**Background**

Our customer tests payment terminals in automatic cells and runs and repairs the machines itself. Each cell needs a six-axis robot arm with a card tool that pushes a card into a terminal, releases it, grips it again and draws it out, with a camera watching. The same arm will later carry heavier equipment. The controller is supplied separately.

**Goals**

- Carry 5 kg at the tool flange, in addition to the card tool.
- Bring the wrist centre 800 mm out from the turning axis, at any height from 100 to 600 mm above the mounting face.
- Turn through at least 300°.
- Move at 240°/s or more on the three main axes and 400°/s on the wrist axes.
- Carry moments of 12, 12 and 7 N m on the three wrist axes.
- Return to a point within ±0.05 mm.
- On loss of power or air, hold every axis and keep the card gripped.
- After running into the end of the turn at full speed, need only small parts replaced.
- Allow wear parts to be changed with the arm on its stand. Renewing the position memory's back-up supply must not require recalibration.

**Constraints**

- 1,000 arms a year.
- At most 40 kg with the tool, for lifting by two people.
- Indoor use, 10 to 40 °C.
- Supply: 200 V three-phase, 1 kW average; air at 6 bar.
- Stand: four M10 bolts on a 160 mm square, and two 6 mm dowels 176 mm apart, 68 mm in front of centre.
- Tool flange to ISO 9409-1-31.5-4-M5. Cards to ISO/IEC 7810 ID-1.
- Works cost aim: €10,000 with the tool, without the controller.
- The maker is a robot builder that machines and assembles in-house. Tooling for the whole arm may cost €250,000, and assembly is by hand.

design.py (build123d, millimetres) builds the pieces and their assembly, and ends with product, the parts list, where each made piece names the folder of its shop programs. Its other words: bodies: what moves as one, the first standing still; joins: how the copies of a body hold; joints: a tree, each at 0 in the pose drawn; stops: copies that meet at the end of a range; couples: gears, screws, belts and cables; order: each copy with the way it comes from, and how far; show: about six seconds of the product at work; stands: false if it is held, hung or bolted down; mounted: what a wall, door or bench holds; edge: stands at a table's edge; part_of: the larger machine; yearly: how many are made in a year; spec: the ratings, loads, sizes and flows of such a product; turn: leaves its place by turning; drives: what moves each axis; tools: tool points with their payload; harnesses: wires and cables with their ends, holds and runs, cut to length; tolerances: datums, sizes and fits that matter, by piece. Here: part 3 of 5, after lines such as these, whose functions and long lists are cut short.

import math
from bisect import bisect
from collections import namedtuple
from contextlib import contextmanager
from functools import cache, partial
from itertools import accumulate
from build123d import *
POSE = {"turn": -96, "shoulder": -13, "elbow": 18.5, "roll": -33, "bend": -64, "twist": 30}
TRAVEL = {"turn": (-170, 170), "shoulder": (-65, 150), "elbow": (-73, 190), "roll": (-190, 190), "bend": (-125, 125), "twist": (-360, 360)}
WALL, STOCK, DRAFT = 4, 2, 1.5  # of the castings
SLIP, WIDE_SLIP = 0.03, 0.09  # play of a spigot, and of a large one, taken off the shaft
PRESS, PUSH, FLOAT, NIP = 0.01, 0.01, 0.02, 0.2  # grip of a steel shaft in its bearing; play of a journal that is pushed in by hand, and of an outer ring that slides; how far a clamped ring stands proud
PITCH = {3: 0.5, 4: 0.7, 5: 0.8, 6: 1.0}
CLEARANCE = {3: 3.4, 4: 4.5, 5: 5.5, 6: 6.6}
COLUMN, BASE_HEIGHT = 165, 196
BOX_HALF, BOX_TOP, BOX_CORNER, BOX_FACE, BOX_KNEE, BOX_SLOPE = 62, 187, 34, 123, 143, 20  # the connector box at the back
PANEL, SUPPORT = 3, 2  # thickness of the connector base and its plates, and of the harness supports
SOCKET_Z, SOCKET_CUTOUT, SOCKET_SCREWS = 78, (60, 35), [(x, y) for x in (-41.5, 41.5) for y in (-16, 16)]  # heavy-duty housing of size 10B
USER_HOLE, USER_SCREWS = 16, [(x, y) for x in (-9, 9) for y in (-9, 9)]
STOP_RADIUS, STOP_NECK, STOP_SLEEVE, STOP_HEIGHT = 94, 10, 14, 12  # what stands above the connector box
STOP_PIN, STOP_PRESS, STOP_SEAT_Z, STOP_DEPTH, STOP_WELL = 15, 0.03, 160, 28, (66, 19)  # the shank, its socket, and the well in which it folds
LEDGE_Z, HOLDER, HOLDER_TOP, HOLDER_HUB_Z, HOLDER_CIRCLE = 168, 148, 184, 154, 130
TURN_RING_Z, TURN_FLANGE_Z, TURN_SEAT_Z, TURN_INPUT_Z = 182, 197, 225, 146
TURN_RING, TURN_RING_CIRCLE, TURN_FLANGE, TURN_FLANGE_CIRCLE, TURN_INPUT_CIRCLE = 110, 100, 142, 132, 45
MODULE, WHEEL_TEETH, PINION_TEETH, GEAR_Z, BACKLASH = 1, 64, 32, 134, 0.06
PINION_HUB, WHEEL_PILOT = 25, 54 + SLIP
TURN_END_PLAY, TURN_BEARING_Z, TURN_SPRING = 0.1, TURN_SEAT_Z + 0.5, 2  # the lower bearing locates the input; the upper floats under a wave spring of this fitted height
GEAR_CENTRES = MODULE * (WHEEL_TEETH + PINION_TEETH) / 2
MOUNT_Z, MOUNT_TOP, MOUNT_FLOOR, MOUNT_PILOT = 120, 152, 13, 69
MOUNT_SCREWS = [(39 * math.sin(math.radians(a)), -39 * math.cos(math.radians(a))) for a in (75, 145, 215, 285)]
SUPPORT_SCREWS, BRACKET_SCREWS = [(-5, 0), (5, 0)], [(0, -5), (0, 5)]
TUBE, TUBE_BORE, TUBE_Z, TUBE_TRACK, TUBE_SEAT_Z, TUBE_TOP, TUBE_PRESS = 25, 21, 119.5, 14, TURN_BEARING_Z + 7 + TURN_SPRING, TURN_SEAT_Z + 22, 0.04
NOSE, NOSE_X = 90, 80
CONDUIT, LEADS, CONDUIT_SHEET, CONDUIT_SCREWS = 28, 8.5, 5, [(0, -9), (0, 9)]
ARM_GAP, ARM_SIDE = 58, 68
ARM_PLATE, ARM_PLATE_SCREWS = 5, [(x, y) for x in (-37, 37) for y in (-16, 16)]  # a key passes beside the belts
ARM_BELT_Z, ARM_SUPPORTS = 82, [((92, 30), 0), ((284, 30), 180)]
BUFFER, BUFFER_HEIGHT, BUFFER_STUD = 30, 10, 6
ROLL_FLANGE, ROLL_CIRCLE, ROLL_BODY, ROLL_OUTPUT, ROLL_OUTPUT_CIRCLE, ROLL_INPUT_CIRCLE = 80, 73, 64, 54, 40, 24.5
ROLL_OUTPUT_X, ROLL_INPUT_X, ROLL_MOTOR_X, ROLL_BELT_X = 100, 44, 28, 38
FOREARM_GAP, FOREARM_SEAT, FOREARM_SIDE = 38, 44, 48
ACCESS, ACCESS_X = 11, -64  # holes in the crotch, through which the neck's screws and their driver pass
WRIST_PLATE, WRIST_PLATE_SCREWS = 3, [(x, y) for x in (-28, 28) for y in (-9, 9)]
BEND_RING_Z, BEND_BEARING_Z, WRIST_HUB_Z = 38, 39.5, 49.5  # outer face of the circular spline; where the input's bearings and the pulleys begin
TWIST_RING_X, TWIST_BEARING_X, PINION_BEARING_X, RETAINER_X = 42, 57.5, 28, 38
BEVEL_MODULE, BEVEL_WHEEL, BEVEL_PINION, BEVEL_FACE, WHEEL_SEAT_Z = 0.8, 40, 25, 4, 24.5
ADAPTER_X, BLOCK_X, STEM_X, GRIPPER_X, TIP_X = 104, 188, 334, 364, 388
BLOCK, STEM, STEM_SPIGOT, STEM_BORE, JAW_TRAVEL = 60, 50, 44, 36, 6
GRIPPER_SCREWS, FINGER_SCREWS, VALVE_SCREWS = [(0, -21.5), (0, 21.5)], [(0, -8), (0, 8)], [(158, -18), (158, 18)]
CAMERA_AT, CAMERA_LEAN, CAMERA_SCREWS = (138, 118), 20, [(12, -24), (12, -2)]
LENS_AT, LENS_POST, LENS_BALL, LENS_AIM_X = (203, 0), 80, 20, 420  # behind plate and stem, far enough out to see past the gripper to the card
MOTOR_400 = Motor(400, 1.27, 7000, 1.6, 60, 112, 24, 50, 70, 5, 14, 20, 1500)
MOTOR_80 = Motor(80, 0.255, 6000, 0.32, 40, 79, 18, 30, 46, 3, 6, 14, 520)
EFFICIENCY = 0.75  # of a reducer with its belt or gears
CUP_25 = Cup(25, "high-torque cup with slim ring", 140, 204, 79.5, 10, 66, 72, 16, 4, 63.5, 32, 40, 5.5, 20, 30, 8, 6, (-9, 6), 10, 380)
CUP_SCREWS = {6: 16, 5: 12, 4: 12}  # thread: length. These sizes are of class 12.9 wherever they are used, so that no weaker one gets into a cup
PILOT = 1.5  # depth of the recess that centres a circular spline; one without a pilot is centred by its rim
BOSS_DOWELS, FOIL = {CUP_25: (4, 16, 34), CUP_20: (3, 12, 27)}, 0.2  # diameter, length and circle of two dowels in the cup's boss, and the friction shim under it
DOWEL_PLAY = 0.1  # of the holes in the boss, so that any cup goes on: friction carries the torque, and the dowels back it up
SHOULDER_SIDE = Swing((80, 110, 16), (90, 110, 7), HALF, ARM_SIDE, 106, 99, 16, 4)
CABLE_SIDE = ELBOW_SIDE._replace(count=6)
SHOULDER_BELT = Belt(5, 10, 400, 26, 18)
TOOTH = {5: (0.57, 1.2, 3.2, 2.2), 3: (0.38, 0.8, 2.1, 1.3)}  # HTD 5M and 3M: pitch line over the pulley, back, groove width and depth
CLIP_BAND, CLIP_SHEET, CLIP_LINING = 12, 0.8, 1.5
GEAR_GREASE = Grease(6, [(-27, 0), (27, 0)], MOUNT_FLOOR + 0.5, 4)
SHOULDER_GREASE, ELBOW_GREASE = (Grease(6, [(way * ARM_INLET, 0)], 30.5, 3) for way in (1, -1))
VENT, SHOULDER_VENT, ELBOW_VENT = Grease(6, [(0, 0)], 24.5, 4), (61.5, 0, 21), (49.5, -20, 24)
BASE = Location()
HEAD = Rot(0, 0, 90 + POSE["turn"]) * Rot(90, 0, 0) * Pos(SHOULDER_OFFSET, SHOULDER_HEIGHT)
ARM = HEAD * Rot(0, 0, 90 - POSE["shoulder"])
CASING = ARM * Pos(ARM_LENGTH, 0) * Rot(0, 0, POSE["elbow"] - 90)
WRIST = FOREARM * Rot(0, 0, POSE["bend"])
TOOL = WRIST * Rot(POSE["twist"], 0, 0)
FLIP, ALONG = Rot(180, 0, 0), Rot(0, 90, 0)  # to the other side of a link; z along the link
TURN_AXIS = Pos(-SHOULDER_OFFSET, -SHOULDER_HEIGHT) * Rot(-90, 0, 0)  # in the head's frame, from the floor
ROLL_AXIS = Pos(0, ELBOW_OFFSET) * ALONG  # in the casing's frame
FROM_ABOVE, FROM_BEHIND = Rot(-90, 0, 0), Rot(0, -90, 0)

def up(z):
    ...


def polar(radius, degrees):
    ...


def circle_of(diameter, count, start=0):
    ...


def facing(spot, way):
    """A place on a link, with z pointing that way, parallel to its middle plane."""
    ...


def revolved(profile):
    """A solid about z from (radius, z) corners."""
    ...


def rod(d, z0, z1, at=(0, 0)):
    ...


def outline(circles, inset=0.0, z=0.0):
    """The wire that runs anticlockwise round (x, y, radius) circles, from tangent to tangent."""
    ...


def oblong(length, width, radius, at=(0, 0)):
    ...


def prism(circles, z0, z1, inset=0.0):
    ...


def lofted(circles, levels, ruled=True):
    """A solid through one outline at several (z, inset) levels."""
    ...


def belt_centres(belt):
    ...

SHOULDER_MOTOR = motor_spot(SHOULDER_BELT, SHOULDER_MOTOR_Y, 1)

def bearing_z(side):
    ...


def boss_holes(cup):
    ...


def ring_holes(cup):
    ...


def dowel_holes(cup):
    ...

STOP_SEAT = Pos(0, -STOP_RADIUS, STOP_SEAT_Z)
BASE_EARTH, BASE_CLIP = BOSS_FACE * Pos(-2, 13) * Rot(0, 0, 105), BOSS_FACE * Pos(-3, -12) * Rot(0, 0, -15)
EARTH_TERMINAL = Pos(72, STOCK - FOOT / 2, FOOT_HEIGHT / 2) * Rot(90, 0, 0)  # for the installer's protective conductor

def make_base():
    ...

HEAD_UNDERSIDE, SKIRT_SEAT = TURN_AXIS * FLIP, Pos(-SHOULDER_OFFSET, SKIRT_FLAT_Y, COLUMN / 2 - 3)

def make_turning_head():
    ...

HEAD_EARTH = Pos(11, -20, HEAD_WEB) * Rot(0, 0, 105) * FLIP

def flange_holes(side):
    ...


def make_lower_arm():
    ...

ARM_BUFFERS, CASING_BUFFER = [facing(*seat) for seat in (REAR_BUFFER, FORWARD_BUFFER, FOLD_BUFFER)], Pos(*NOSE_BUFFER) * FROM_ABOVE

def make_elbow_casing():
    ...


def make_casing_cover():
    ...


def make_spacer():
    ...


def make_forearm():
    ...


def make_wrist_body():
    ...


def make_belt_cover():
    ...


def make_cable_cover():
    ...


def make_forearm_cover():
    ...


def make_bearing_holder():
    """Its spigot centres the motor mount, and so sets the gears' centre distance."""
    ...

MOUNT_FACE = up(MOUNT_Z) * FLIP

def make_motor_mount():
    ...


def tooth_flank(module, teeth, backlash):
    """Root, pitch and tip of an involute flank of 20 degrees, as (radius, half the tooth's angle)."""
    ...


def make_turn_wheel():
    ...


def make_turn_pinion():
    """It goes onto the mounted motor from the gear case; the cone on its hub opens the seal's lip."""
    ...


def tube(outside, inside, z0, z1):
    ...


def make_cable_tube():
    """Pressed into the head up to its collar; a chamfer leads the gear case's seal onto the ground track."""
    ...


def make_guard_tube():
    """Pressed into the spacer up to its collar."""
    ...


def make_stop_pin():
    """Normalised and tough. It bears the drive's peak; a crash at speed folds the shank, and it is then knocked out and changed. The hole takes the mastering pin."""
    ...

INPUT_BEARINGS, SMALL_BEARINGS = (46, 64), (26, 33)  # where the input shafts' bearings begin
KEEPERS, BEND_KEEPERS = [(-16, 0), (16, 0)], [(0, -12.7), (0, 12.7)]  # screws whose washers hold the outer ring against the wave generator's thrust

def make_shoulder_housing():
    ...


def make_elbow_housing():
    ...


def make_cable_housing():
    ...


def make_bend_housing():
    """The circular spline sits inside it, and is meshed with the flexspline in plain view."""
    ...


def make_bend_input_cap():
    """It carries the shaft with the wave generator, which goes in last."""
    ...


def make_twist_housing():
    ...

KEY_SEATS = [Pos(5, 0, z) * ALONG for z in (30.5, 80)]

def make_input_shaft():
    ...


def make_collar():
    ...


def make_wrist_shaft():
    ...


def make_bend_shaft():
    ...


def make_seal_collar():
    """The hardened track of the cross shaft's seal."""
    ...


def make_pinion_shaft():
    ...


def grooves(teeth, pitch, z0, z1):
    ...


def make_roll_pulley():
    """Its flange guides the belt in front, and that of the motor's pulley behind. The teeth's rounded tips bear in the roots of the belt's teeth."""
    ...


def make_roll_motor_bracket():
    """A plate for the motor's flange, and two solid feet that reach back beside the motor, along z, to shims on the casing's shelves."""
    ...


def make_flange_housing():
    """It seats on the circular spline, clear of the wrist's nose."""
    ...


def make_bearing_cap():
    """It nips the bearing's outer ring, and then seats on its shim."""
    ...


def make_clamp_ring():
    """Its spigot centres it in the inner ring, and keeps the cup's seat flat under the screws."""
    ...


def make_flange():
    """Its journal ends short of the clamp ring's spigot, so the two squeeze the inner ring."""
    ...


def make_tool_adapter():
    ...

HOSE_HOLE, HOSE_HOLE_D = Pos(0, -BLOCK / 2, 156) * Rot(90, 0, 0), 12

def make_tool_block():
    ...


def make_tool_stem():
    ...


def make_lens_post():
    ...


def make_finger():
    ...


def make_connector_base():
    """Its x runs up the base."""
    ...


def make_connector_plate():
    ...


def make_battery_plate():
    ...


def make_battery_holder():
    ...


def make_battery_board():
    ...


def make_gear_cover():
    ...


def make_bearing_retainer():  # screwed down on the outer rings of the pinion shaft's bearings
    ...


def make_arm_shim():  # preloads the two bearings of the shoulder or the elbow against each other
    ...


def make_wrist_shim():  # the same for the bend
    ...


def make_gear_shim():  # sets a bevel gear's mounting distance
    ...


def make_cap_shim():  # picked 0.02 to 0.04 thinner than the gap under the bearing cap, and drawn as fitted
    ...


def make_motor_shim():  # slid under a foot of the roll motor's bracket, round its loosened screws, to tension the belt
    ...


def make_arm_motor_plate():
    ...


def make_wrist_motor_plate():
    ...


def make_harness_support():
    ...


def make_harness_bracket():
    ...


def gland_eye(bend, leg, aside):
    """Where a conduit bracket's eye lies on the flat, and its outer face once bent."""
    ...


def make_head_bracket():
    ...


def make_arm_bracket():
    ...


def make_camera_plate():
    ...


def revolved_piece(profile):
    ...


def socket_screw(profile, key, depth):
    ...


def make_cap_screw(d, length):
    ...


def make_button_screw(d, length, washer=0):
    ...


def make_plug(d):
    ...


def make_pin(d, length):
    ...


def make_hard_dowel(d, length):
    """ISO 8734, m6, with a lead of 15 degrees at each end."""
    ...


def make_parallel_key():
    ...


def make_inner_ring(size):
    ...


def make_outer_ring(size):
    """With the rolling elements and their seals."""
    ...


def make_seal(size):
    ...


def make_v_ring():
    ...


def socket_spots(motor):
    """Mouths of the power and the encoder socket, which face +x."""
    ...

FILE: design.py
def make_motor_case(motor):
    side, holes = motor.square, circle_of(motor.circle, 4, 45)
    with BuildPart() as case:
        add(prism(oblong(side, side, 5), -5, 0))
        with BuildSketch(Plane.XY.offset(-5)):
            Rectangle(side, side)
            with GridLocations(side, side, 2, 2):
                RectangleRounded(0.35 * side, 0.35 * side, 3, mode=Mode.SUBTRACT)
        extrude(amount=motor.cap + 5 - motor.length)
        add(lofted(oblong(0.65 * side, 0.4 * side + 16, 4, (-side / 8, 0)), [(-motor.length, 3), (4 - motor.length, 0), (motor.cap - motor.length, 0)]))
        add(rod(motor.pilot - SLIP, 0, 2.5))
        for spot, mouth in zip(socket_spots(motor), ((12.4, 10.2, 7.2), (6.4, 10.4, 4.5))):
            with Locations(spot):
                Box(*mouth, mode=Mode.SUBTRACT)
        add(rotor_shape(motor, 0.03), mode=Mode.SUBTRACT)
        add([rod(CLEARANCE[5] if motor.screw == 5 else motor.screw, -5.1, 0, p) for p in holes], mode=Mode.SUBTRACT)
    return case.part


def shoulder_z(motor):
    return 4.5 if motor.shaft > 10 else 3.5


def rotor_shape(motor, gap=0.0):
    """Journals, magnet drum and brake disc."""
    r, drum, back = motor.shaft / 2 + 1.5 + gap, motor.square / 4 + 10 * gap, motor.cap - motor.length
    return revolved([(0, back - gap), (r, back - gap), (r, back + 8 - gap), (1.3 * drum, back + 8 - gap), (1.3 * drum, back + 11 + gap), (r, back + 11 + gap), (r, back + 20 - gap),
                     (drum, back + 20 - gap), (drum, gap - 12), (r, gap - 12), (r, shoulder_z(motor)), (0, shoulder_z(motor))])


def shaft_end(d, z0, z1, room=0.0):
    """A shaft end with its key toward +x, or at 6 mm its flat; with room, the bore that takes it."""
    if d == 6:
        return rod(d, z0, z1) - Solid.make_box(2, 8, z1 - z0, Plane((2.5, -4, z0)))
    width, height = (5, 2) if d == 14 else (3, 1.2)
    return rod(d, z0, z1).fuse(Solid.make_box(d / 2 + height + room, width, z1 - z0, Plane((0, -width / 2, z0))))


def make_motor_rotor(motor):
    with BuildPart() as rotor:
        add(rotor_shape(motor))
        add(shaft_end(motor.shaft, shoulder_z(motor), motor.shaft_length))
        add(rod(motor.screw, motor.shaft_length - 2 * motor.screw, motor.shaft_length), mode=Mode.SUBTRACT)
    return rotor.part


def holed(profile, *patterns):
    """A ring with (diameter, points, z0, z1) holes."""
    with BuildPart() as piece:
        add(revolved(profile))
        for d, points, z0, z1 in patterns:
            add([rod(d, z0, z1, p) for p in points], mode=Mode.SUBTRACT)
    return piece.part


def make_circular_spline(cup):
    inside, outside = cup.teeth / 2 + 0.05, cup.ring / 2
    pilot = [((cup.pilot - SLIP) / 2, 0), ((cup.pilot - SLIP) / 2, PILOT - 0.2), (inside, PILOT - 0.2)] if cup.pilot else [(inside, 0)]
    return holed([(inside, -cup.width), (outside, -cup.width), (outside, 0), *pilot], (CLEARANCE[cup.screw], ring_holes(cup), -cup.width, 0))


def make_flexspline(cup):
    r, z, boss = cup.teeth / 2 - 0.05, -cup.length, cup.boss / 2
    profile = [(cup.bore / 2, z), (boss, z), (boss, z + 1), (r - 1, z + 1), (r, z + 2), (r, -0.3), (r - 0.8, -0.3), (r - 0.8, z + 2.4), (r - 1.4, z + 1.8), (boss, z + 1.8), (boss, z + cup.boss_thick), (cup.bore / 2, z + cup.boss_thick)]
    dowels = [(BOSS_DOWELS[cup][0] + DOWEL_PLAY, dowel_holes(cup), z, z + cup.boss_thick)] if cup in BOSS_DOWELS else []
    return holed(profile, (CLEARANCE[cup.boss_screw], boss_holes(cup), z, z + cup.boss_thick), *dowels)


def make_friction_shim(cup):
    inside, outside = cup.bore / 2 + 0.1, cup.boss / 2
    return holed([(inside, 0), (outside, 0), (outside, FOIL), (inside, FOIL)], (CLEARANCE[cup.boss_screw], boss_holes(cup), 0, FOIL), (BOSS_DOWELS[cup][0] + 0.2, dowel_holes(cup), 0, FOIL))


def make_wave_generator(cup):
    r, hub, (low, high), w = cup.teeth / 2 - 0.9, cup.shaft, cup.hub, cup.width - 0.5
    with BuildPart() as plug:
        add(revolved([(0, low), (hub, low), (hub, -w), (r, -w), (r, -0.5), (0.92 * r, -0.5), (0.92 * r, -2), (0.78 * r, -2), (0.78 * r, -0.5), (hub, -0.5), (hub, high), (0, high)]))
        add(shaft_end(cup.shaft, low, high, 0.2), mode=Mode.SUBTRACT)
    return plug.part


def make_turn_reducer_ring():
    r, z = (TURN_RING - SLIP) / 2, TURN_RING_Z
    return holed([(33, z), (r, z), (r, z + 22), (r + 4, z + 26), (r, z + 30), (r, z + 35), (33, z + 35)], (5, circle_of(TURN_RING_CIRCLE, 16), z, z + 18))


def make_turn_reducer_flange():
    r, z, outside = TURN_RING / 2 + 0.04, TURN_RING_Z, (TURN_FLANGE - SLIP) / 2
    profile = [(r, TURN_FLANGE_Z), (outside, TURN_FLANGE_Z), (outside, TURN_SEAT_Z), (30.5, TURN_SEAT_Z), (30.5, z + 35.5), (r, z + 35.5), (r, z + 30), (r + 4, z + 26), (r, z + 22)]
    return holed(profile, (CLEARANCE[5], circle_of(TURN_FLANGE_CIRCLE, 12, 15), TURN_FLANGE_Z, TURN_SEAT_Z))


def make_turn_reducer_input():
    """The lower bearing passes freely over the wheel's pilot; a cone leads each bearing onto its seat."""
    z, top, r = TURN_RING_Z, TURN_BEARING_Z, (WHEEL_PILOT - SLIP) / 2
    profile = [(18, TURN_INPUT_Z), (r, TURN_INPUT_Z), (r, z - 11), (27.5 + PRESS / 2, z - 9), (27.5 + PRESS / 2, z), (30, z), (30, z + 6), (32.9, z + 6), (32.9, z + 20), (30, z + 20),
               (30, top - 2), (27, top - 2), (27, top), (25 + PRESS / 2, top), (25 + PRESS / 2, top + 7), (24.6, top + 8), (18, top + 8)]
    return holed(profile, (4, circle_of(TURN_INPUT_CIRCLE, 6), TURN_INPUT_Z, TURN_INPUT_Z + 10))


def make_wave_spring():
    """Four waves, drawn a little higher than it sits."""
    rise = TURN_SPRING + NIP - 0.8
    rims = [Edge.make_spline([(*polar(d / 2, a), rise * math.sin(math.radians(2 * a)) ** 2) for a in range(0, 360, 15)], periodic=True) for d in (59, 64.6)]
    with BuildPart() as spring:
        add(Solid.extrude(Face.make_surface_from_curves(*rims), (0, 0, 0.8)))
    return spring.part


def make_roll_reducer_housing():
    body, seat, out, x = (ROLL_BODY - SLIP) / 2, 20.995, ROLL_OUTPUT / 2 + 0.04, NOSE_X
    profile = [(seat, x - 28), (body, x - 28), (body, x), (ROLL_FLANGE / 2, x), (ROLL_FLANGE / 2, x + 7), (body, x + 7), (body, x + 17), (out, x + 17), (out, x + 12), (out + 3, x + 9), (out, x + 6), (out, x + 2),
               (15.5, x + 2), (15.5, x - 20), (19, x - 20), (19, x - 21), (seat, x - 21)]
    return holed(profile, (CLEARANCE[3], circle_of(ROLL_CIRCLE, 12, 15), x, x + 7))


def make_roll_reducer_output():
    out, x = (ROLL_OUTPUT - SLIP) / 2, NOSE_X
    profile = [(15.05, x + 2.5), (out, x + 2.5), (out, x + 6), (out + 3, x + 9), (out, x + 12), (out, ROLL_OUTPUT_X), (15.05, ROLL_OUTPUT_X)]
    return holed(profile, (3, circle_of(ROLL_OUTPUT_CIRCLE, 12, 15), ROLL_OUTPUT_X - 10, ROLL_OUTPUT_X))


def make_roll_reducer_input():
    seat = 15 + PRESS / 2
    return holed([(9.5, ROLL_INPUT_X), (15, ROLL_INPUT_X), (15, NOSE_X - 30), (seat, NOSE_X - 28), (seat, ROLL_OUTPUT_X - 1), (9.5, ROLL_OUTPUT_X - 1)], (3, circle_of(ROLL_INPUT_CIRCLE, 4), ROLL_INPUT_X, ROLL_INPUT_X + 8))


def make_pulley(belt, teeth, bore_d, hub_d, hub_length, flanges):
    """The belt's middle is z = 0, and the hub ends at -hub_length. A single flange is on the hub's side."""
    d, half = teeth * belt.pitch / math.pi - 2 * TOOTH[belt.pitch][0], belt.width / 2 + 0.5
    rim = d + 4 if flanges == 2 else d - 2 * TOOTH[belt.pitch][3] - 0.4
    with BuildPart() as pulley:
        add(rod(d, -half, half))
        add(grooves(teeth, belt.pitch, -half, half), mode=Mode.SUBTRACT)
        add([rod(hub_d, -hub_length, -half), rod(rim, half, half + 1), *[rod(d + 2 * flanges, -half - 1, -half)] * (flanges > 0)])
        add(shaft_end(bore_d, -hub_length, half + 1, 0.2), mode=Mode.SUBTRACT)
    return pulley.part

def belt_path(belt):
    """Pitch radii, the runs' lean and their length; the driven pulley is at the origin and the driver along +x."""
    big, small = (n * belt.pitch / math.tau for n in (belt.driven, belt.driver))
    lean = math.asin((big - small) / belt_centres(belt))
    return big, small, lean, belt_centres(belt) * math.cos(lean)


def belt_phases(belt):
    """The angles at which a groove of the driven and of the driving pulley takes a tooth."""
    _, small, lean, run = belt_path(belt)
    return 90 - math.degrees(lean), 90 - math.degrees(lean - run / small)


def make_belt(belt):
    (big, small, lean, run), centres, (drop, back, width, depth) = belt_path(belt), belt_centres(belt), TOOTH[belt.pitch]
    wrap = small * (math.pi - 2 * lean)

    def point(s, h):
        s %= belt.length
        if s < run + wrap:
            x, r, turn, on = centres, small, math.pi / 2 - lean - max(s - run, 0) / small, min(s - run, 0)
        else:
            x, r, turn, on = 0, big, lean - math.pi / 2 - max(s - 2 * run - wrap, 0) / big, min(s - 2 * run - wrap, 0)
        return x + (r + h) * math.cos(turn) + on * math.sin(turn), (r + h) * math.sin(turn) - on * math.cos(turn), -belt.width / 2

    tooth = [(-0.45 * width, 0), (-0.25 * width, 0.8 * depth), (0.25 * width, 0.8 * depth), (0.45 * width, 0)]
    inside = Wire.make_polygon([point(k * belt.pitch + u, 0.03 - drop - h) for k in range(belt.length // belt.pitch) for u, h in tooth])
    with BuildPart() as loop:
        extrude(Face(outline([(0, 0, big), (centres, 0, small)], -back, -belt.width / 2), [inside]), amount=belt.width, dir=(0, 0, 1))
    return loop.part


def make_bevel_gear(teeth, mate, hub_d, hub_end):
    """The pitch cone's apex is the origin, and the hub points along +z."""
    cone, reach = math.atan2(teeth, mate), BEVEL_MODULE * math.hypot(teeth, mate) / 2
    virtual, toe = teeth / math.cos(cone), 1 - BEVEL_FACE / reach
    heel = lambda h, f=1.0: (f * (reach * math.sin(cone) + h * math.cos(cone)), f * (reach * math.cos(cone) - h * math.sin(cone)))
    flank = [(*heel(r - BEVEL_MODULE * virtual / 2), math.degrees(a) / math.cos(cone)) for r, a in tooth_flank(BEVEL_MODULE, virtual, BACKLASH)]
    star = lambda z: Wire.make_polygon([(*polar(r * z / h, 360 * k / teeth + way * a), z) for k in range(teeth) for way in (-1, 1) for r, h, a in flank[::-way]])
    low, high = heel(-2.5), heel(BEVEL_MODULE + 0.2)
    with BuildPart() as gear:
        add(revolved([(0, heel(-2.5, toe)[1]), heel(-2.5, toe), heel(BEVEL_MODULE + 0.2, toe), high, low, (0, low[1])]))
        add(Solid.make_loft([star(5), star(20)], True), mode=Mode.INTERSECT)
        add([rod(14, low[1], 21), rod(hub_d, 21, hub_end)])
        add([rod(10, 0, 18), shaft_end(6, 18, hub_end)], mode=Mode.SUBTRACT)
    return gear.part


def make_base_socket():
    with BuildPart() as socket:
        add(prism(oblong(93, 43, 4), 0, 5.5))
        add(prism(oblong(66, 36, 4), 5.5, 24))
        add(prism(oblong(*SOCKET_CUTOUT, 3), -6, 0, 1))
        with BuildSketch(Plane.YZ):  # locking spring
            Polygon((16, 6), (24, 6), (24, 32), (23, 32), (21.4, 28), (22.8, 28), (22.8, 7.2), (16, 7.2), align=None)
            mirror(about=Plane.YZ)
        extrude(amount=15, both=True)
        add([rod(CLEARANCE[4], 0, 5.5, p) for p in SOCKET_SCREWS], mode=Mode.SUBTRACT)
    return socket.part


HOOD_EXIT = Pos(12, -3, 46) * Rot(45, 0, 0) * up(34)


def make_hood():
    with BuildPart() as hood:
        add(lofted(oblong(74, 44, 8), [(14, 0), (46, 0), (58, 5)]))
        add(HOOD_EXIT * rod(28, -34, 0))
        add(prism(oblong(66, 36, 4), 14, 24), mode=Mode.SUBTRACT)
        add([prism(oblong(34, 4, 1, (0, y)), 28, 33) for y in (-23, 23)], mode=Mode.SUBTRACT)
    return hood.part


def make_user_socket():
    with BuildPart() as socket:
        add([rod(USER_HOLE - 0.4, -12, 0), prism(oblong(24, 24, 3), 0, 2), rod(14, 2, 7)])
        add([prism(oblong(12.1, 5.3, 0.2), -12, -7.3), *(rod(CLEARANCE[3], 0, 2, p) for p in USER_SCREWS)], mode=Mode.SUBTRACT)
    return socket.part


def make_buffer():
    r = BUFFER / 2
    return revolved_piece([(0, -7), (BUFFER_STUD / 2, -7), (BUFFER_STUD / 2, 0), (r, 0), (r, BUFFER_HEIGHT - 1.5), (r - 1.5, BUFFER_HEIGHT), (0, BUFFER_HEIGHT)])


def make_hole_plug():
    r = ACCESS / 2
    return revolved_piece([(0, 0), (r - 1.2, 0), (r - 1.2, -WALL), (r, -WALL), (r, 0), (r + 1.5, 0), (r + 1.5, 1), (0, 1.5)])


def make_hose_grommet():
    r, wall = HOSE_HOLE_D / 2, (BLOCK - STEM_SPIGOT) / 2
    return revolved_piece([(4, -wall), (r, -wall), (r, 0), (r + 1.5, 0), (r + 1, 2), (2, 2), (2, -3)])


def make_air_fitting():
    return revolved_piece([(1.2, -4), (2.5, -4), (2.5, 0), (5.5, 0), (5.5, 14), (4, 14), (4, 16), (5.5, 16), (5.5, 18), (3, 18), (3, 4), (1.2, 4)])


def make_air_outlet():
    return socket_screw([(0, -7), (2.5, -7), (2.5, 0), (5, 0), (5, 3), (0, 3)], 4, 2)


def make_tube_bush(bore_d):
    r = bore_d / 2 + 0.02
    return revolved_piece([(r - 0.5, 6), (r - 0.8, 5), (r - 0.8, -0.3), (r - 0.5, -1.1), (r + 0.2, -1.5), (r + 1.3, -1.5), (r + 1.3, 0), (r, 0), (r, 6)])


def make_battery():
    with BuildPart() as pack:
        add(ALONG * prism(oblong(15, 16, 4, (-7.5, 0)), -13, 13))
    return pack.part


def make_conduit_gland():
    """The insert in its threaded end grips the leads."""
    return revolved_piece([(LEADS / 2, -6), (9, -11), (12.5, -11), (12.5, 0), (20, 0), (20, 22), (17, 32), (CONDUIT / 2, 32), (CONDUIT / 2, 10), (LEADS / 2, 10)])


def make_tie_mount(height):
    """A saddle for a cable tie on a hexagon pillar with an M4 stud."""
    with BuildPart() as mount:
        with BuildSketch():
            RegularPolygon(3.5, 6, major_radius=False)
        extrude(amount=height)
        add([rod(4, -7.5, 0), prism(oblong(14, 10, 2), height, height + 5)])
        add(prism(oblong(5, 14, 1), height + 1.5, height + 3.3), mode=Mode.SUBTRACT)
    return mount.part


def clip_height(clip):
    return clip.d / 2 + CLIP_LINING + CLIP_SHEET


def make_clip_band(clip):
    """The bundle runs along y, and the screw lies toward +x."""
    z, t = clip_height(clip), CLIP_SHEET
    loop, bend, upper, end = z - t / 2, 1.5 + t / 2, 1.5 * t + 0.2, clip.reach + CLIP_BAND / 2
    fall = math.degrees(math.asin((z - upper - bend) / (loop + bend)))
    knee = polar(loop + bend, fall)[0]
    with BuildPart() as band:
        with BuildLine(Plane.XZ) as path:
            Line((end, t / 2), (0, t / 2))
            CenterArc((0, z), loop, -90, -270 - fall)
            CenterArc((knee, upper + bend), bend, 180 - fall, 90 + fall)
            Line((knee, upper), (end, upper))
        with BuildSketch(Plane((end, 0, t / 2), (0, 1, 0), (-1, 0, 0))):
            Rectangle(CLIP_BAND, t)
        sweep(path=path.line)
        with Locations((clip.reach, 0)):
            Cylinder(2.65, 10, mode=Mode.SUBTRACT)
        fillet(band.edges().filter_by(Axis.Z).group_by(Axis.X)[-1], 0.4 * CLIP_BAND)
    return band.part


def make_clip_lining(clip):
    """A channel that grips the band's edges; the screw presses its lips flat."""
    with BuildPart() as lining:
        with BuildSketch(Plane.YZ) as channel:
            with Locations((0, CLIP_LINING / 2)):
                Rectangle(CLIP_BAND + 2.4, CLIP_LINING + 2 * CLIP_SHEET)
            with Locations((0, CLIP_SHEET / 2)):
                Rectangle(CLIP_BAND + 0.1, CLIP_SHEET + 0.1, mode=Mode.SUBTRACT)
            with Locations((0, -0.5)):
                Rectangle(CLIP_BAND - 4, 1.2, mode=Mode.SUBTRACT)
        extrude(amount=clip.run)
        revolve(channel.sketch, Axis((0, 0, clip_height(clip)), (0, 1, 0)), clip.arc)
        split(bisect_by=Plane.XY)
    return lining.part


def make_panel_nut(d, flats, height):
    with BuildPart() as nut:
        with BuildSketch():
            RegularPolygon(flats / 2, 6, major_radius=False)
            Circle(d / 2, mode=Mode.SUBTRACT)
        extrude(amount=height)
    return nut.part


FINGER_SPOT = 5 + JAW_TRAVEL / 2


def jaw_slide(play, x0, x1):
    length = GRIPPER_X - STEM_X
    neck = Solid.make_box(x1 - x0, 24 + 2 * play, 8, Plane((x0, -12 - play, length - 8)))
    return neck.fuse(Solid.make_box(x1 - x0, 30 + 2 * play, 6 + 2 * play, Plane((x0, -15 - play, length - 14 - play))))


def make_gripper_body():
    length = GRIPPER_X - STEM_X
    with BuildPart() as body:
        add(prism(oblong(40, 60, 3), 0, length))
        add([prism(oblong(6, 3, 1, (x, y)), 0, length) for x in (-20, 20) for y in (-3, 17)], mode=Mode.SUBTRACT)  # slots for sensors
        add(Pos(-20, -14, 8) * FROM_BEHIND * rod(7, 0, 2.5))  # throttle screw
        add(jaw_slide(0.04, FINGER_SPOT - 5 - JAW_TRAVEL, FINGER_SPOT + 9), mode=Mode.SUBTRACT)
        add(Solid.make_box(24, 60, 0.5, Plane((-3.5, -30, length - 0.5))), mode=Mode.SUBTRACT)
        add([rod(d, z, length, p) for p in GRIPPER_SCREWS for d, z in ((CLEARANCE[3], 0), (6, 12))], mode=Mode.SUBTRACT)
        add([rod(3, length - 8, length, (-FINGER_SPOT, y)) for _, y in FINGER_SCREWS], mode=Mode.SUBTRACT)
    return body.part


def make_gripper_jaw():
    length = GRIPPER_X - STEM_X
    with BuildPart() as jaw:
        add(jaw_slide(0, FINGER_SPOT - 4, FINGER_SPOT + 9))
        add([rod(3, length - 8, length, (FINGER_SPOT, y)) for _, y in FINGER_SCREWS], mode=Mode.SUBTRACT)
    return jaw.part


LENS = Plane((0, 0, LENS_BALL), (0, 1, 0), (LENS_AIM_X - LENS_AT[0], 0, -BLOCK / 2 - 3 - LENS_POST - LENS_BALL)).location


def make_camera():
    """The box with the electronics; a rounded cap closes its top."""
    with BuildPart() as camera:
        add(prism(oblong(46, 66, 3, (0, -3)), -44, 0))
        add(up(-22) * FROM_ABOVE * lofted(oblong(46, 44, 5), [(29, 0.6), (30.6, 0.6), (30.7, 0), (33, 0), (35.2, 1), (36, 3)]))
        add(rod(5, 0, 1, (-14, -6)))  # head of the lid's screw
        add([rod(4, -7, 0, p) for p in CAMERA_SCREWS], mode=Mode.SUBTRACT)
    return camera.part


def make_lens_head():
    """Its ball mount is locked so that the lens looks at the card in front of the finger tips"""
    with BuildPart() as head:
        add([rod(5, -8, 0), rod(18, 0, 12), up(LENS_BALL) * Solid.make_sphere(14), LENS * rod(20, -18, 28)])
    return head.part


def make_valve():
    with BuildPart() as valve:
        add(prism(oblong(30, 46, 3, (158, 0)), 0, 9))
        add(up(17) * ALONG * revolved([(0, 77), (8, 77), (8, 85), (11, 85), (11, 112), (12.5, 112), (12.5, 120), (11.5, 120), (11.5, 172), (0, 172)]))
        add([rod(CLEARANCE[4], 0, 9, p) for p in VALVE_SCREWS], mode=Mode.SUBTRACT)
    return valve.part


# ======== The list of pieces ========

PIECES, MAKERS, PLACES = {}, {}, {}
BLUE, GREY = "#24408e paint", "#5c5a56 paint"


def made(material, finish, **makers):
    for folder, maker in makers.items():
        name = folder.replace("_", " ").capitalize()
        PIECES[name], MAKERS[name] = {"folder": folder, "material": material, "finish": finish}, maker


def bought(name, sold_as, maker, material=None, finish=None, grams=None, **more):
    given = {"material": material, "finish": finish, "grams": grams, **more}
    PIECES[name], MAKERS[name] = {"bought": sold_as, **{k: v for k, v in given.items() if v}}, maker
    return name


def threads(d, points, z0, z1, male=False, pitch=None):
    return [{"male": male, "d": d, "pitch": pitch or PITCH[d], "from": [*p, z0], "to": [*p, z1]} for p in points]


made("aluminium A356", BLUE, base=make_base, turning_head=make_turning_head, lower_arm=make_lower_arm, elbow_casing=make_elbow_casing,
     casing_cover=make_casing_cover, spacer=make_spacer, forearm=make_forearm, wrist_body=make_wrist_body)
made("PC-ABS", BLUE, belt_cover=make_belt_cover, cable_cover=make_cable_cover, forearm_cover=make_forearm_cover)
made("aluminium 6061-T6", "aluminium", bearing_holder=make_bearing_holder, motor_mount=make_motor_mount, shoulder_housing=make_shoulder_housing, elbow_housing=make_elbow_housing,
     cable_housing=make_cable_housing, bend_housing=make_bend_housing, bend_input_cap=make_bend_input_cap, twist_housing=make_twist_housing, roll_pulley=make_roll_pulley,
     roll_motor_bracket=make_roll_motor_bracket, guard_tube=make_guard_tube, tool_adapter=make_tool_adapter, finger=make_finger)
made("aluminium 6061-T6", BLUE, flange_housing=make_flange_housing, bearing_cap=make_bearing_cap)
made("aluminium 6061-T6", "#2b2b2e paint", tool_block=make_tool_block, tool_stem=make_tool_stem, lens_post=make_lens_post)
made("aluminium 5052-H32", "#3a3a3a paint", camera_plate=make_camera_plate)
made("alloy steel 42CrMo4", "steel", turn_wheel=make_turn_wheel, turn_pinion=make_turn_pinion, cable_tube=make_cable_tube, seal_collar=make_seal_collar)
made("steel C45", "steel", input_shaft=make_input_shaft, wrist_shaft=make_wrist_shaft, bend_shaft=make_bend_shaft, pinion_shaft=make_pinion_shaft, collar=make_collar, clamp_ring=make_clamp_ring)
made("steel C45", "blackened steel", flange=make_flange)
made("steel C45", "zinc steel", stop_pin=make_stop_pin)
made("stainless steel 304", "stainless steel", arm_shim=make_arm_shim, wrist_shim=make_wrist_shim, gear_shim=make_gear_shim, cap_shim=make_cap_shim, motor_shim=make_motor_shim)
made("steel DC01", GREY, connector_base=make_connector_base, connector_plate=make_connector_plate, battery_plate=make_battery_plate)
made("steel DC01", "zinc steel", battery_holder=make_battery_holder, gear_cover=make_gear_cover,
     harness_support=make_harness_support, harness_bracket=make_harness_bracket, bearing_retainer=make_bearing_retainer)
made("mild steel S235", "zinc steel", arm_motor_plate=make_arm_motor_plate, wrist_motor_plate=make_wrist_motor_plate, head_bracket=make_head_bracket, arm_bracket=make_arm_bracket)
made("FR4", "green plastic", battery_board=make_battery_board)


def cap(d, length):
    size = f"M{d}x{length}" + " 12.9" * (CUP_SCREWS.get(d) == length)
    return bought(f"Cap screw {size}, thread lock", f"ISO4762 {size}", partial(make_cap_screw, d, length))


def button(d, length):  # a dry patch, as liquid thread lock would crack the covers
    return bought(f"Button screw M{d}x{length}, nylon patch", f"ISO7380 M{d}x{length}", partial(make_button_screw, d, length))


def end_screw(d):
    length, washer = {3: (5, 9), 4: (7, 14), 5: (9, 20)}[d]
    return bought(f"End screw M{d}, thread lock", f"button screw M{d}x{length + 1} with captive washer {washer} x 1", partial(make_button_screw, d, length, washer),
                  "steel", "zinc steel", d - 2, threads=threads(d, [(0, 0)], 0, -length, True))


def dowel(d, length):
    return bought(f"Dowel {d}x{length}", f"ISO2338 {d}x{length}", partial(make_pin, d, length))


def tube_bush(bore_d):
    return bought(f"Tube bush {bore_d}", f"cable protection bush for a {bore_d} mm bore", partial(make_tube_bush, bore_d), "PA6", "black plastic")


STOP_BUFFER = bought("Stop buffer", f"stop buffer {BUFFER} x {BUFFER_HEIGHT}, polyurethane 90 Shore A on a steel plate with an M{BUFFER_STUD} stud, thread lock", make_buffer, "TPU", "black rubber", 18,
                     threads=threads(BUFFER_STUD, [(0, 0)], 0, -7, True))


# ======== Assembly: each call places copies, gives them their body, and adds their step to the order ========

BODIES, JOINS, JOINTS, COUPLES, DRIVES, ORDER = {"base": []}, [], [], [], [], []
BENCH = [ORDER]
MOTORS, EARTHS = {}, {}  # axis: its motor's case and rotor, place and type; link: its earth screw and place


def at(place, *point):
    return [round(v, 4) for v in (place * Pos(*point or (0, 0, 0))).position]


def along(place, *way):
    return [round(v, 7) for v in (place * Pos(*way or (0, 0, 1))).position - place.position]


def copy_of(piece, body, place):
    PLACES.setdefault(piece, []).append(place)
    BODIES.setdefault(body, []).append(f"{piece}-{len(PLACES[piece])}")
    return BODIES[body][-1]


def step(names, place, way=(0, 0, 1), travel=150):
    """way is a direction, or a list of moves outward."""
    BENCH[-1].append({"put": names, **({"path": [along(place, *move) for move in way]} if isinstance(way, list) else {"from": along(place, *way), "travel": travel})})
    return names


DOWN = (0, 0, -1)


def fit(piece, body, place, way=(0, 0, 1), travel=150, **joins):
    name = step([copy_of(piece, body, place)], place, way, travel)[0]
    JOINS.extend([name, other, how] for how, other in joins.items())
    return name


def screws(piece, body, place, points=((0, 0),), travel=150):
    return step([copy_of(piece, body, place * Pos(*p)) for p in points], place, travel=travel)


@contextmanager
def group(name, place, way=(0, 0, 1), travel=150):
    """What is built aside and then goes in as one."""
    BENCH.append([])
    yield
    steps = BENCH.pop()
    BENCH[-1].append({"group": name, "steps": steps})
    step(["@" + name], place, way, travel)


def hinge(name, on, moves, place):
    travel = {"range": [end - POSE[name] for end in TRAVEL[name]]} if name in TRAVEL else {}
    JOINTS.append({"name": name, "type": "hinge", "on": on, "moves": moves, "at": at(place), "axis": along(place), **travel})


def rotor(name, on, place):
    hinge(name, on, name, place)
    return name


def bearing(size, place, outer, inner, way=(0, 0, 1), kind="ball bearing C3", travel=150):
    """outer and inner are (body, the copy that the ring is pressed to), with no copy for a ring that slides. The tight seats take up the larger play of class C3."""
    sizes, grams = "x".join(map(str, size)), 0.0044 * (size[1] ** 2 - size[0] ** 2) * size[2]
    names = []
    for part, maker, share, (body, *seats) in (("outer", make_outer_ring, 0.65, outer), ("inner", make_inner_ring, 0.35, inner)):
        piece = bought(f"Bearing {sizes} {part} ring", f"{kind} {sizes.replace('x', ' x ')}, sealed", partial(maker, size), "bearing steel", "ground steel", round(share * grams, 1))
        names.append(copy_of(piece, body, place))
        JOINS.extend([names[-1], seat, "press"] for seat in seats)  # the smaller inner rings grip by the few thousandths that their bores are under size, which aren't drawn
    step(names, place, way, travel)


def seal(size, body, place, seat, grade="nbr"):
    sizes = "x".join(map(str, size))
    piece = bought(f"Shaft seal {sizes}", f"rotary shaft seal {sizes.replace('x', ' x ')}, {grade}", partial(make_seal, size), "rubber", "black rubber", round(0.0014 * (size[1] ** 2 - size[0] ** 2) * size[2], 1))
    fit(piece, body, place, press=seat)  # drawn as fitted, without the oversize of its case and the undersize of its lip


def next_copy(piece):
    return f"{piece}-{len(PLACES.get(piece, [])) + 1}"


def servo(axis, motor, body, place, way=DOWN, travel=150):
    sold_as = f"AC servo motor {motor.watts} W 200 V, {motor.torque} N m, {motor.rpm} rpm, with absolute encoder and 24 V holding brake {motor.brake} N m"
    big = motor.shaft > 10
    case = bought(f"Servo motor {motor.watts} W", sold_as, partial(make_motor_case, motor), "aluminium", "black paint", 0.8 * motor.grams,
                  threads=[] if big else threads(3, circle_of(motor.circle, 4, 45), 0, -5))
    shaft = bought(f"Servo rotor {motor.watts} W", sold_as, partial(make_motor_rotor, motor), "steel", "ground steel", 0.2 * motor.grams,
                   threads=threads(motor.screw, [(0, 0)], motor.shaft_length, motor.shaft_length - 2 * motor.screw))
    names = step([copy_of(case, body, place), copy_of(shaft, rotor(axis + " motor", body, place), place)], place, way, travel)
    MOTORS[axis] = names, place, motor


def drive(axis, ratio, reducer_mean, reducer_peak, speed, **more):
    """Each rating is the motor's through the gearing, three times as much at peak, or the reducer's if that is less."""
    rated = MOTORS[axis][2].torque * ratio * EFFICIENCY
    DRIVES.append({"joint": axis, "by": MOTORS[axis][0], "rated": min(reducer_mean, round(rated, 1)), "peak": min(reducer_peak, math.floor(3 * rated)), "speed": speed, "brake": True, **more})


def belt_ratio(belt):
    return belt.driven / belt.driver


def cup_piece(cup, ratio, part):
    maker, share = {"circular spline": (make_circular_spline, 0.32), "flexspline": (make_flexspline, 0.2), "wave generator": (make_wave_generator, 0.48)}[part]
    return bought(f"Reducer {cup.size} by {ratio} {part}", f"strain wave reducer, component set {cup.size}, {cup.kind}, {ratio} to 1, mean torque {cup.rated} N m",
                  partial(maker, cup), "alloy steel", "bright steel", share * cup.grams)


def geared(axis, ratio, *between):
    COUPLES.append({"follows": axis + " input", "drive": axis, "ratio": ratio, "between": list(between), "unit": True})


def pulley(belt, teeth, bore_d, hub_d, hub_length, flanges=0):
    """The motor's pulley guides the belt; the other has no flanges, so a slackened belt slides off it."""
    return bought(f"Pulley {belt.pitch}M {teeth} teeth, hub {hub_d}",
                  f"timing pulley HTD {belt.pitch}M, {teeth} teeth, {belt.width} mm belt, {('no flanges', 'one flange', 'two flanges')[flanges]}, bore {bore_d} with {'flat' if bore_d == 6 else 'keyway'}, hub {hub_d}, hard anodised",
                  partial(make_pulley, belt, teeth, bore_d, hub_d, hub_length, flanges), "aluminium 6061", "aluminium")


def belt_turns(belt, start, end):
    """The belt's direction, and how the driven and the driving shaft stand."""
    way = math.degrees(math.atan2(end[1] - start[1], end[0] - start[0]))
    return [Rot(0, 0, way + turn) for turn in (0, *belt_phases(belt))]


def belt_drive(axis, belt, body, place, wheels):
    piece = bought(f"{axis.capitalize()} belt", f"timing belt HTD {belt.pitch}M, {belt.pitch} mm pitch, {belt.width} wide, endless, {belt.length} long, {belt.length // belt.pitch} teeth",
                   partial(make_belt, belt), "rubber", "black rubber", flexible=True)
    name = copy_of(piece, body, place)
    BENCH[-1].append({"put": [name], "in_place": "wound"})  # an endless belt, slipped over the plain pulley and tensioned by moving the motor
    COUPLES.append({"follows": axis + " motor", "drive": axis + " input" if axis != "twist" else "twist cross shaft", "between": wheels, "belt": name})


def motor_pulley(axis, belt, turn, reach, flanges=2):
    """The pulley on an axis' motor, its belt line reach from the flange; the rotor stands turned so that the teeth mesh."""
    (_, shaft), place, motor = MOTORS[axis]
    piece, number = shaft.rsplit("-", 1)
    PLACES[piece][int(number) - 1] = place * turn
    name = fit(pulley(belt, belt.driver, motor.shaft, 24 if motor.shaft > 10 else 11, reach - shoulder_z(motor), flanges), axis + " motor", place * turn * up(reach))
    screws(end_screw(motor.screw), axis + " motor", place * up(reach + belt.width / 2 + 1.5))
    return name


def plugs(body, place, grease):
    screws(bought(f"Grease plug M{grease.plug}, thread lock", f"ISO4026 M{grease.plug}x{grease.plug}", partial(make_plug, grease.plug)), body, place, grease.ports)


def support(body, place):
    name = fit("Harness support", body, place, [(0, 0, 3), (-26, 0, 0), (0, 0, 80)])
    screws(button(3, 8), body, place * up(SUPPORT), SUPPORT_SCREWS)
    return name


def p_clip(clip, body, place, way=(0, 0, 1)):
    """It is closed round the laid harness and then screwed down at place. Gives its lining and the place of the bundle, which runs along x."""
    sold_as = f"P-clip {clip.d} mm, band {CLIP_BAND} wide, rubber-lined steel, M5"
    band = bought(f"P-clip {clip.d} band", sold_as, partial(make_clip_band, clip), "steel", "zinc steel", 0.8 * clip.grams)
    lining = bought(f"P-clip {clip.d} lining", sold_as, partial(make_clip_lining, clip), "rubber", "black rubber", 0.2 * clip.grams, flexible=True)
    loop = place * Pos(-clip.reach, 0)
    names = step([copy_of(band, body, loop), copy_of(lining, body, loop)], place, way)
    screws(cap(5, 8), body, place * up(2 * CLIP_SHEET + 0.2))
    return names[1], loop * up(clip_height(clip)) * Rot(0, 0, -90)


def earth_screw(body, place):
    """It holds a ring terminal on a bare, machined face of the link's casting."""
    EARTHS[body] = fit(bought("Earth screw M4x8, nylon patch", "ISO7380 M4x8", partial(make_button_screw, 4, 8)), body, place * up(0.8)), place


hinge("turn", "base", "head", up(BASE_HEIGHT))
hinge("shoulder", "head", "lower arm", ARM * FLIP)
hinge("elbow", "lower arm", "elbow casing", CASING)
hinge("roll", "elbow casing", "forearm", CASING * ROLL_AXIS * up(NOSE_X))
hinge("bend", "forearm", "wrist", WRIST)
hinge("twist", "wrist", "flange", TOOL * ALONG * up(TWIST_BEARING_X))


def flexspline(cup, ratio, body, place, casting):
    """The cup on its web; place is the circular spline's outer face.
    The shoulder's screws are tightened to 9.5 kN and the elbow's to 6.7, which the cast seat bears; the friction shims then hold twice what the brakes give."""
    boss = place * up(cup.boss_thick - cup.length)
    if cup in BOSS_DOWELS:
        pin, long, _ = BOSS_DOWELS[cup]
        for spot in dowel_holes(cup):
            fit(bought(f"Hardened dowel {pin}x{long}", f"hardened dowel pin {pin} m6 x {long}, steel, ISO 8734", partial(make_hard_dowel, pin, long), "steel", "ground steel"), body, boss * Pos(*spot, -long - NIP), press=casting)
        fit(bought(f"Friction shim {cup.size}", f"diamond-coated friction shim {cup.boss} x {cup.bore} x {FOIL}, friction 0.4 or more in grease", partial(make_friction_shim, cup), "steel", "nickel"), body, place * up(-cup.length - FOIL))
    name = fit(cup_piece(cup, ratio, "flexspline"), body, place)
    screws(cap(cup.boss_screw, CUP_SCREWS[cup.boss_screw]), body, boss, boss_holes(cup))
    return name


def swing_bearings(link, body, casting, fork, sides):
    """Bearings and seals of a swing joint, in the link that lies between the fork's cheeks.
    The greased journals slide in by hand, so the fitter can turn the input and feel the teeth mesh. The preload keeps each inner ring against its shoulder."""
    for turn, side in zip((link, link * FLIP), sides):
        bearing(side.bearing, turn * up(bearing_z(side)), (body, casting), (fork,))
        seal(side.seal, body, turn * up(side.face - side.seal[2]), casting)


def preload_shim(piece, body, place, side):
    fit(piece, body, place * up(bearing_z(side) + side.bearing[2]), DOWN)


def journal_screws(body, place, side):
    screws(cap(4, 12) if side.screw == 4 else button(3, 10), body, place * up(side.seat + 4), flange_holes(side))


def circular_spline(cup, ratio, body, place):
    fit(cup_piece(cup, ratio, "circular spline"), body, place, DOWN)
    screws({25: cap(4, 20), 20: cap(3, 16), 14: cap(3, 12)}[cup.size], body, place * up(-cup.width) * FLIP, ring_holes(cup))


def arm_drive(axis, x, side, housing, cup, output, ratio, motor, spot, belt, grease):
    """Drive housing, cable housing, motor and belt of the shoulder or the elbow."""
    place, body = ARM * Pos(x, 0), "lower arm"
    way, driven, driver = belt_turns(belt, (x, 0), spot)
    turning, shaft_place = rotor(axis + " input", body, place * up(ARM_SIDE)), place * driven
    with group(axis + " drive housing", place):
        seat, shaft = fit(housing, body, place), next_copy("Input shaft")
        plugs(body, place * up(side.seat + 4), grease)
        bearing((10, 26, 8), place * up(INPUT_BEARINGS[0]), (body, seat), (turning, shaft))
        fit("Collar", turning, place)
        bearing((10, 26, 8), place * up(INPUT_BEARINGS[1]), (body, seat), (turning, shaft))
        screws(end_screw(3), body, place * up(side.seat + 4), KEEPERS)
        fit("Input shaft", turning, shaft_place, DOWN)
        key = bought("Parallel key", "parallel key DIN6885 A 3 x 3 x 10, steel C45", make_parallel_key, "steel C45", "steel")
        for key_seat in KEY_SEATS:
            fit(key, turning, shaft_place * key_seat * up(-1.8), travel=10)
        generator = fit(cup_piece(cup, 100, "wave generator"), turning, shaft_place * up(bearing_z(side)), DOWN)
        screws(end_screw(4), turning, place * up(23) * FLIP)
        circular_spline(cup, 100, body, place * up(bearing_z(side)))
    journal_screws(body, place, side)
    with group(axis + " cable housing", place * FLIP):
        fit("Cable housing", body, place * FLIP)
        preload_shim("Arm shim", body, place * FLIP, CABLE_SIDE)
    journal_screws(body, place * FLIP, CABLE_SIDE)
    geared(axis, ratio, generator, output)
    plate = ARM * Pos(*spot, ARM_SIDE)
    with group(axis + " motor on its plate", plate):
        fit("Arm motor plate", body, plate)
        servo(axis, motor, body, plate * Rot(0, 0, 180 * bool(x)))
        screws(cap(5, 12), body, plate * up(-5) * FLIP, circle_of(motor.circle, 4, 45))
        small = motor_pulley(axis, belt, driver * Rot(0, 0, 180 * bool(x)), ARM_BELT_Z - ARM_SIDE)
    screws(button(4, 12), body, plate * up(ARM_PLATE), ARM_PLATE_SCREWS)
    big = fit(pulley(belt, belt.driven, 10, 14, ARM_BELT_Z - ARM_SIDE - 4), turning, shaft_place * up(ARM_BELT_Z))
    screws(end_screw(4), turning, place * up(88.5))
    belt_drive(axis, belt, body, place * way * up(ARM_BELT_Z), [small, big])


def wrist_motor(axis, place, spot, belt, belt_z, turning):
    way, driven, driver = belt_turns(belt, (0, 0), spot)
    plate = place * Pos(*spot, FOREARM_SEAT)
    with group(axis + " motor on its plate", plate):
        fit("Wrist motor plate", "forearm", plate)
        servo(axis, MOTOR_80, "forearm", plate * Rot(0, 0, 180))
        screws(button(3, 8), "forearm", plate * up(WRIST_PLATE), circle_of(MOTOR_80.circle, 4, 45))
        small = motor_pulley(axis, belt, driver * Rot(0, 0, 180), belt_z - FOREARM_SEAT)
    screws(cap(3, 8), "forearm", plate * up(WRIST_PLATE), WRIST_PLATE_SCREWS)
    big = fit(pulley(belt, belt.driven, 6, 12, belt_z - WRIST_HUB_Z), turning, place * driven * up(belt_z))
    screws(end_screw(3), turning, place * up(belt_z + belt.width / 2 + 1.5))
    belt_drive(axis, belt, "forearm", place * way * up(belt_z), [small, big])


def conduit_end(bracket, body, place, points, sizes):
    """A conduit bracket with its gland; gives the gland and its place."""
    fit(bracket, body, place)
    screws(button(4, 12), body, place * up(CONDUIT_SHEET), points)
    eye = place * gland_eye(*sizes)[1]
    gland = fit(bought("Conduit gland", "conduit gland M25 for 28 mm conduit", make_conduit_gland, "PA6", "black plastic", threads=threads(25, [(0, 0)], 0, -11, True, 1.5)), body, eye, travel=40)
    fit(bought("Gland nut", "gland lock nut M25x1.5", partial(make_panel_nut, 25, 30, 5), "PA6", "black plastic", threads=threads(25, [(0, 0)], 5, 0, pitch=1.5)), body, eye * up(-CONDUIT_SHEET - 5), DOWN, 12)
    return gland, eye


def tie_mount(body, place, height):
    """Gives the mount and the place of the bundle on it."""
    piece = bought(f"Tie mount {height} high", f"cable tie saddle on a pillar M4 x {height}, nylon patch", partial(make_tie_mount, height), "steel", "blackened steel", threads=threads(4, [(0, 0)], 0, -7.5, True))
    return fit(piece, body, place, travel=40), place * up(height + 5.5 + LEADS / 2)


# ---- Axis 1
fit("Base", "base", BASE)
earth_screw("base", BASE_EARTH)
screws(bought("Earth terminal screw M4x8", "ISO7380 M4x8", partial(make_button_screw, 4, 8)), "base", EARTH_TERMINAL)
with group("stop pin with its sleeve", BASE, travel=60):
    fit("Stop pin", "base", STOP_SEAT, press="Base-1")
    fit(bought("Buffer sleeve", f"buffer sleeve {STOP_SLEEVE} x {0.97 * STOP_NECK:g} x {STOP_HEIGHT}, polyurethane 90 Shore A", partial(tube, STOP_SLEEVE, 0.97 * STOP_NECK, 0, STOP_HEIGHT), "TPU", "light grey plastic"),
        "base", STOP_SEAT * up(BOX_TOP - STOP_SEAT_Z), press="Stop pin-1")
fit("Bearing holder", "base", BASE)
screws(cap(6, 20), "base", up(HOLDER_TOP - 6.5), circle_of(HOLDER_CIRCLE, 8, 22.5))
rotor("turn input", "base", up(TURN_RING_Z))
TURN_REDUCER = "strain wave reducer, hollow unit 32 with crossed roller bearing, 50 to 1, 99 N m, bore 36"

with group("head with its reducer", BASE):
    fit("Turning head", "head", HEAD)
    plugs("head", HEAD * facing(SHOULDER_VENT, 0), VENT)
    earth_screw("head", HEAD * HEAD_EARTH)
    SHOULDER_CUP = flexspline(CUP_25, 100, "head", HEAD * up(bearing_z(SHOULDER_SIDE)), "Turning head-1")
    swing_bearings(HEAD, "head", "Turning head-1", "lower arm", (SHOULDER_SIDE, CABLE_SIDE))
    with group("cable tube with its bushes", BASE, DOWN):
        fit("Cable tube", "head", BASE, press="Turning head-1")
        for mouth in (up(TUBE_Z), up(TUBE_TOP) * FLIP):
            fit(tube_bush(TUBE_BORE), "head", mouth, DOWN, press="Cable tube-1")
    fit(bought("Wave spring", "wave spring washer 64.6 x 59 x 0.8, four waves, 3.2 high when free, 170 N at 2", make_wave_spring, "spring steel", "blackened steel", flexible=True), "head", up(TURN_BEARING_Z + 7), DOWN)
    with group("turn reducer with its input bearings", BASE, DOWN):
        step([copy_of(bought("Turn reducer output", TURN_REDUCER, make_turn_reducer_flange, "alloy steel", "grey steel", 1100), "head", HEAD * TURN_AXIS),
              copy_of(bought("Turn reducer ring", TURN_REDUCER, make_turn_reducer_ring, "alloy steel", "bright steel", 950, threads=threads(5, circle_of(TURN_RING_CIRCLE, 16), TURN_RING_Z, TURN_RING_Z + 18)), "base", BASE),
              copy_of(bought("Turn reducer input", TURN_REDUCER, make_turn_reducer_input, "alloy steel", "bright steel", 550, threads=threads(4, circle_of(TURN_INPUT_CIRCLE, 6), TURN_INPUT_Z, TURN_INPUT_Z + 10)), "turn input", BASE)], BASE, DOWN)
        bearing((55, 72, 9), up(TURN_RING_Z - 9), ("base",), ("turn input", "Turn reducer input-1"), DOWN)
        bearing((50, 65, 7), up(TURN_BEARING_Z), ("head",), ("turn input", "Turn reducer input-1"))
    screws(cap(5, 40), "head", HEAD * HEAD_UNDERSIDE * up(-TURN_FLANGE_Z), circle_of(TURN_FLANGE_CIRCLE, 12, 15))
    fit(bought("V-ring seal", "V-ring seal V-140L, nbr, for shafts of 135 to 145, fitted width 8", make_v_ring, "rubber", "black rubber"), "head", up(BASE_HEIGHT), DOWN, press="Turn reducer output-1")
screws(cap(5, 30), "base", up(LEDGE_Z) * FLIP, circle_of(TURN_RING_CIRCLE, 16), 210)
fit("Turn wheel", "turn input", BASE, DOWN, 160)
screws(cap(4, 16), "turn input", up(GEAR_Z + 4) * FLIP, circle_of(TURN_INPUT_CIRCLE, 6), 170)
TURN_MOTOR = Pos(0, -GEAR_CENTRES, MOUNT_Z)
with group("turn motor on its mount", BASE, DOWN, 170):
    fit("Motor mount", "base", BASE)
    plugs("base", MOUNT_FACE, GEAR_GREASE)
    # The pinion's seal runs at the motor's speed, so it is of fluororubber; the tube takes the same part
    seal((TUBE, 35, 6), "base", MOUNT_FACE * up(-7), "Motor mount-1", "fkm")
    seal((PINION_HUB, 35, 6), "base", MOUNT_FACE * Pos(0, GEAR_CENTRES, -11.5), "Motor mount-1", "fkm")
    servo("turn", MOTOR_400, "base", TURN_MOTOR)
    screws(cap(5, 12), "base", TURN_MOTOR * up(-5) * FLIP, circle_of(MOTOR_400.circle, 4, 45))
    PLACES["Servo rotor 400 W"][0] = TURN_MOTOR * Rot(0, 0, 180 / PINION_TEETH)
    fit("Turn pinion", "turn motor", PLACES["Servo rotor 400 W"][0] * up(-MOUNT_Z))
    screws(end_screw(5), "turn motor", TURN_MOTOR * up(MOTOR_400.shaft_length + 0.5))
    fit("Gear cover", "base", up(MOUNT_TOP))
screws(cap(4, 45), "base", MOUNT_FACE, [(x, -y) for x, y in MOUNT_SCREWS], 180)
geared("turn", -50, "Turn reducer input-1", "Turn reducer output-1")
COUPLES.append({"follows": "turn motor", "drive": "turn input", "ratio": -WHEEL_TEETH / PINION_TEETH, "between": ["Turn pinion-1", "Turn wheel-1"]})

# ---- Axes 2 and 3
with group("lower arm with its buffers", ARM, (1, 0, 0), 200):
    fit("Lower arm", "lower arm", ARM)
    for seat in ARM_BUFFERS:  # two meet the head and one the spacer, just past the ranges
        fit(STOP_BUFFER, "lower arm", ARM * seat, travel=30)
arm_drive("shoulder", 0, SHOULDER_SIDE, "Shoulder housing", CUP_25, SHOULDER_CUP, -100, MOTOR_400, SHOULDER_MOTOR, SHOULDER_BELT, SHOULDER_GREASE)
ROLL_REDUCER, ROLL = "strain wave reducer, hollow unit 17 with crossed roller bearing, 50 to 1, 21 N m, bore 19", CASING * ROLL_AXIS
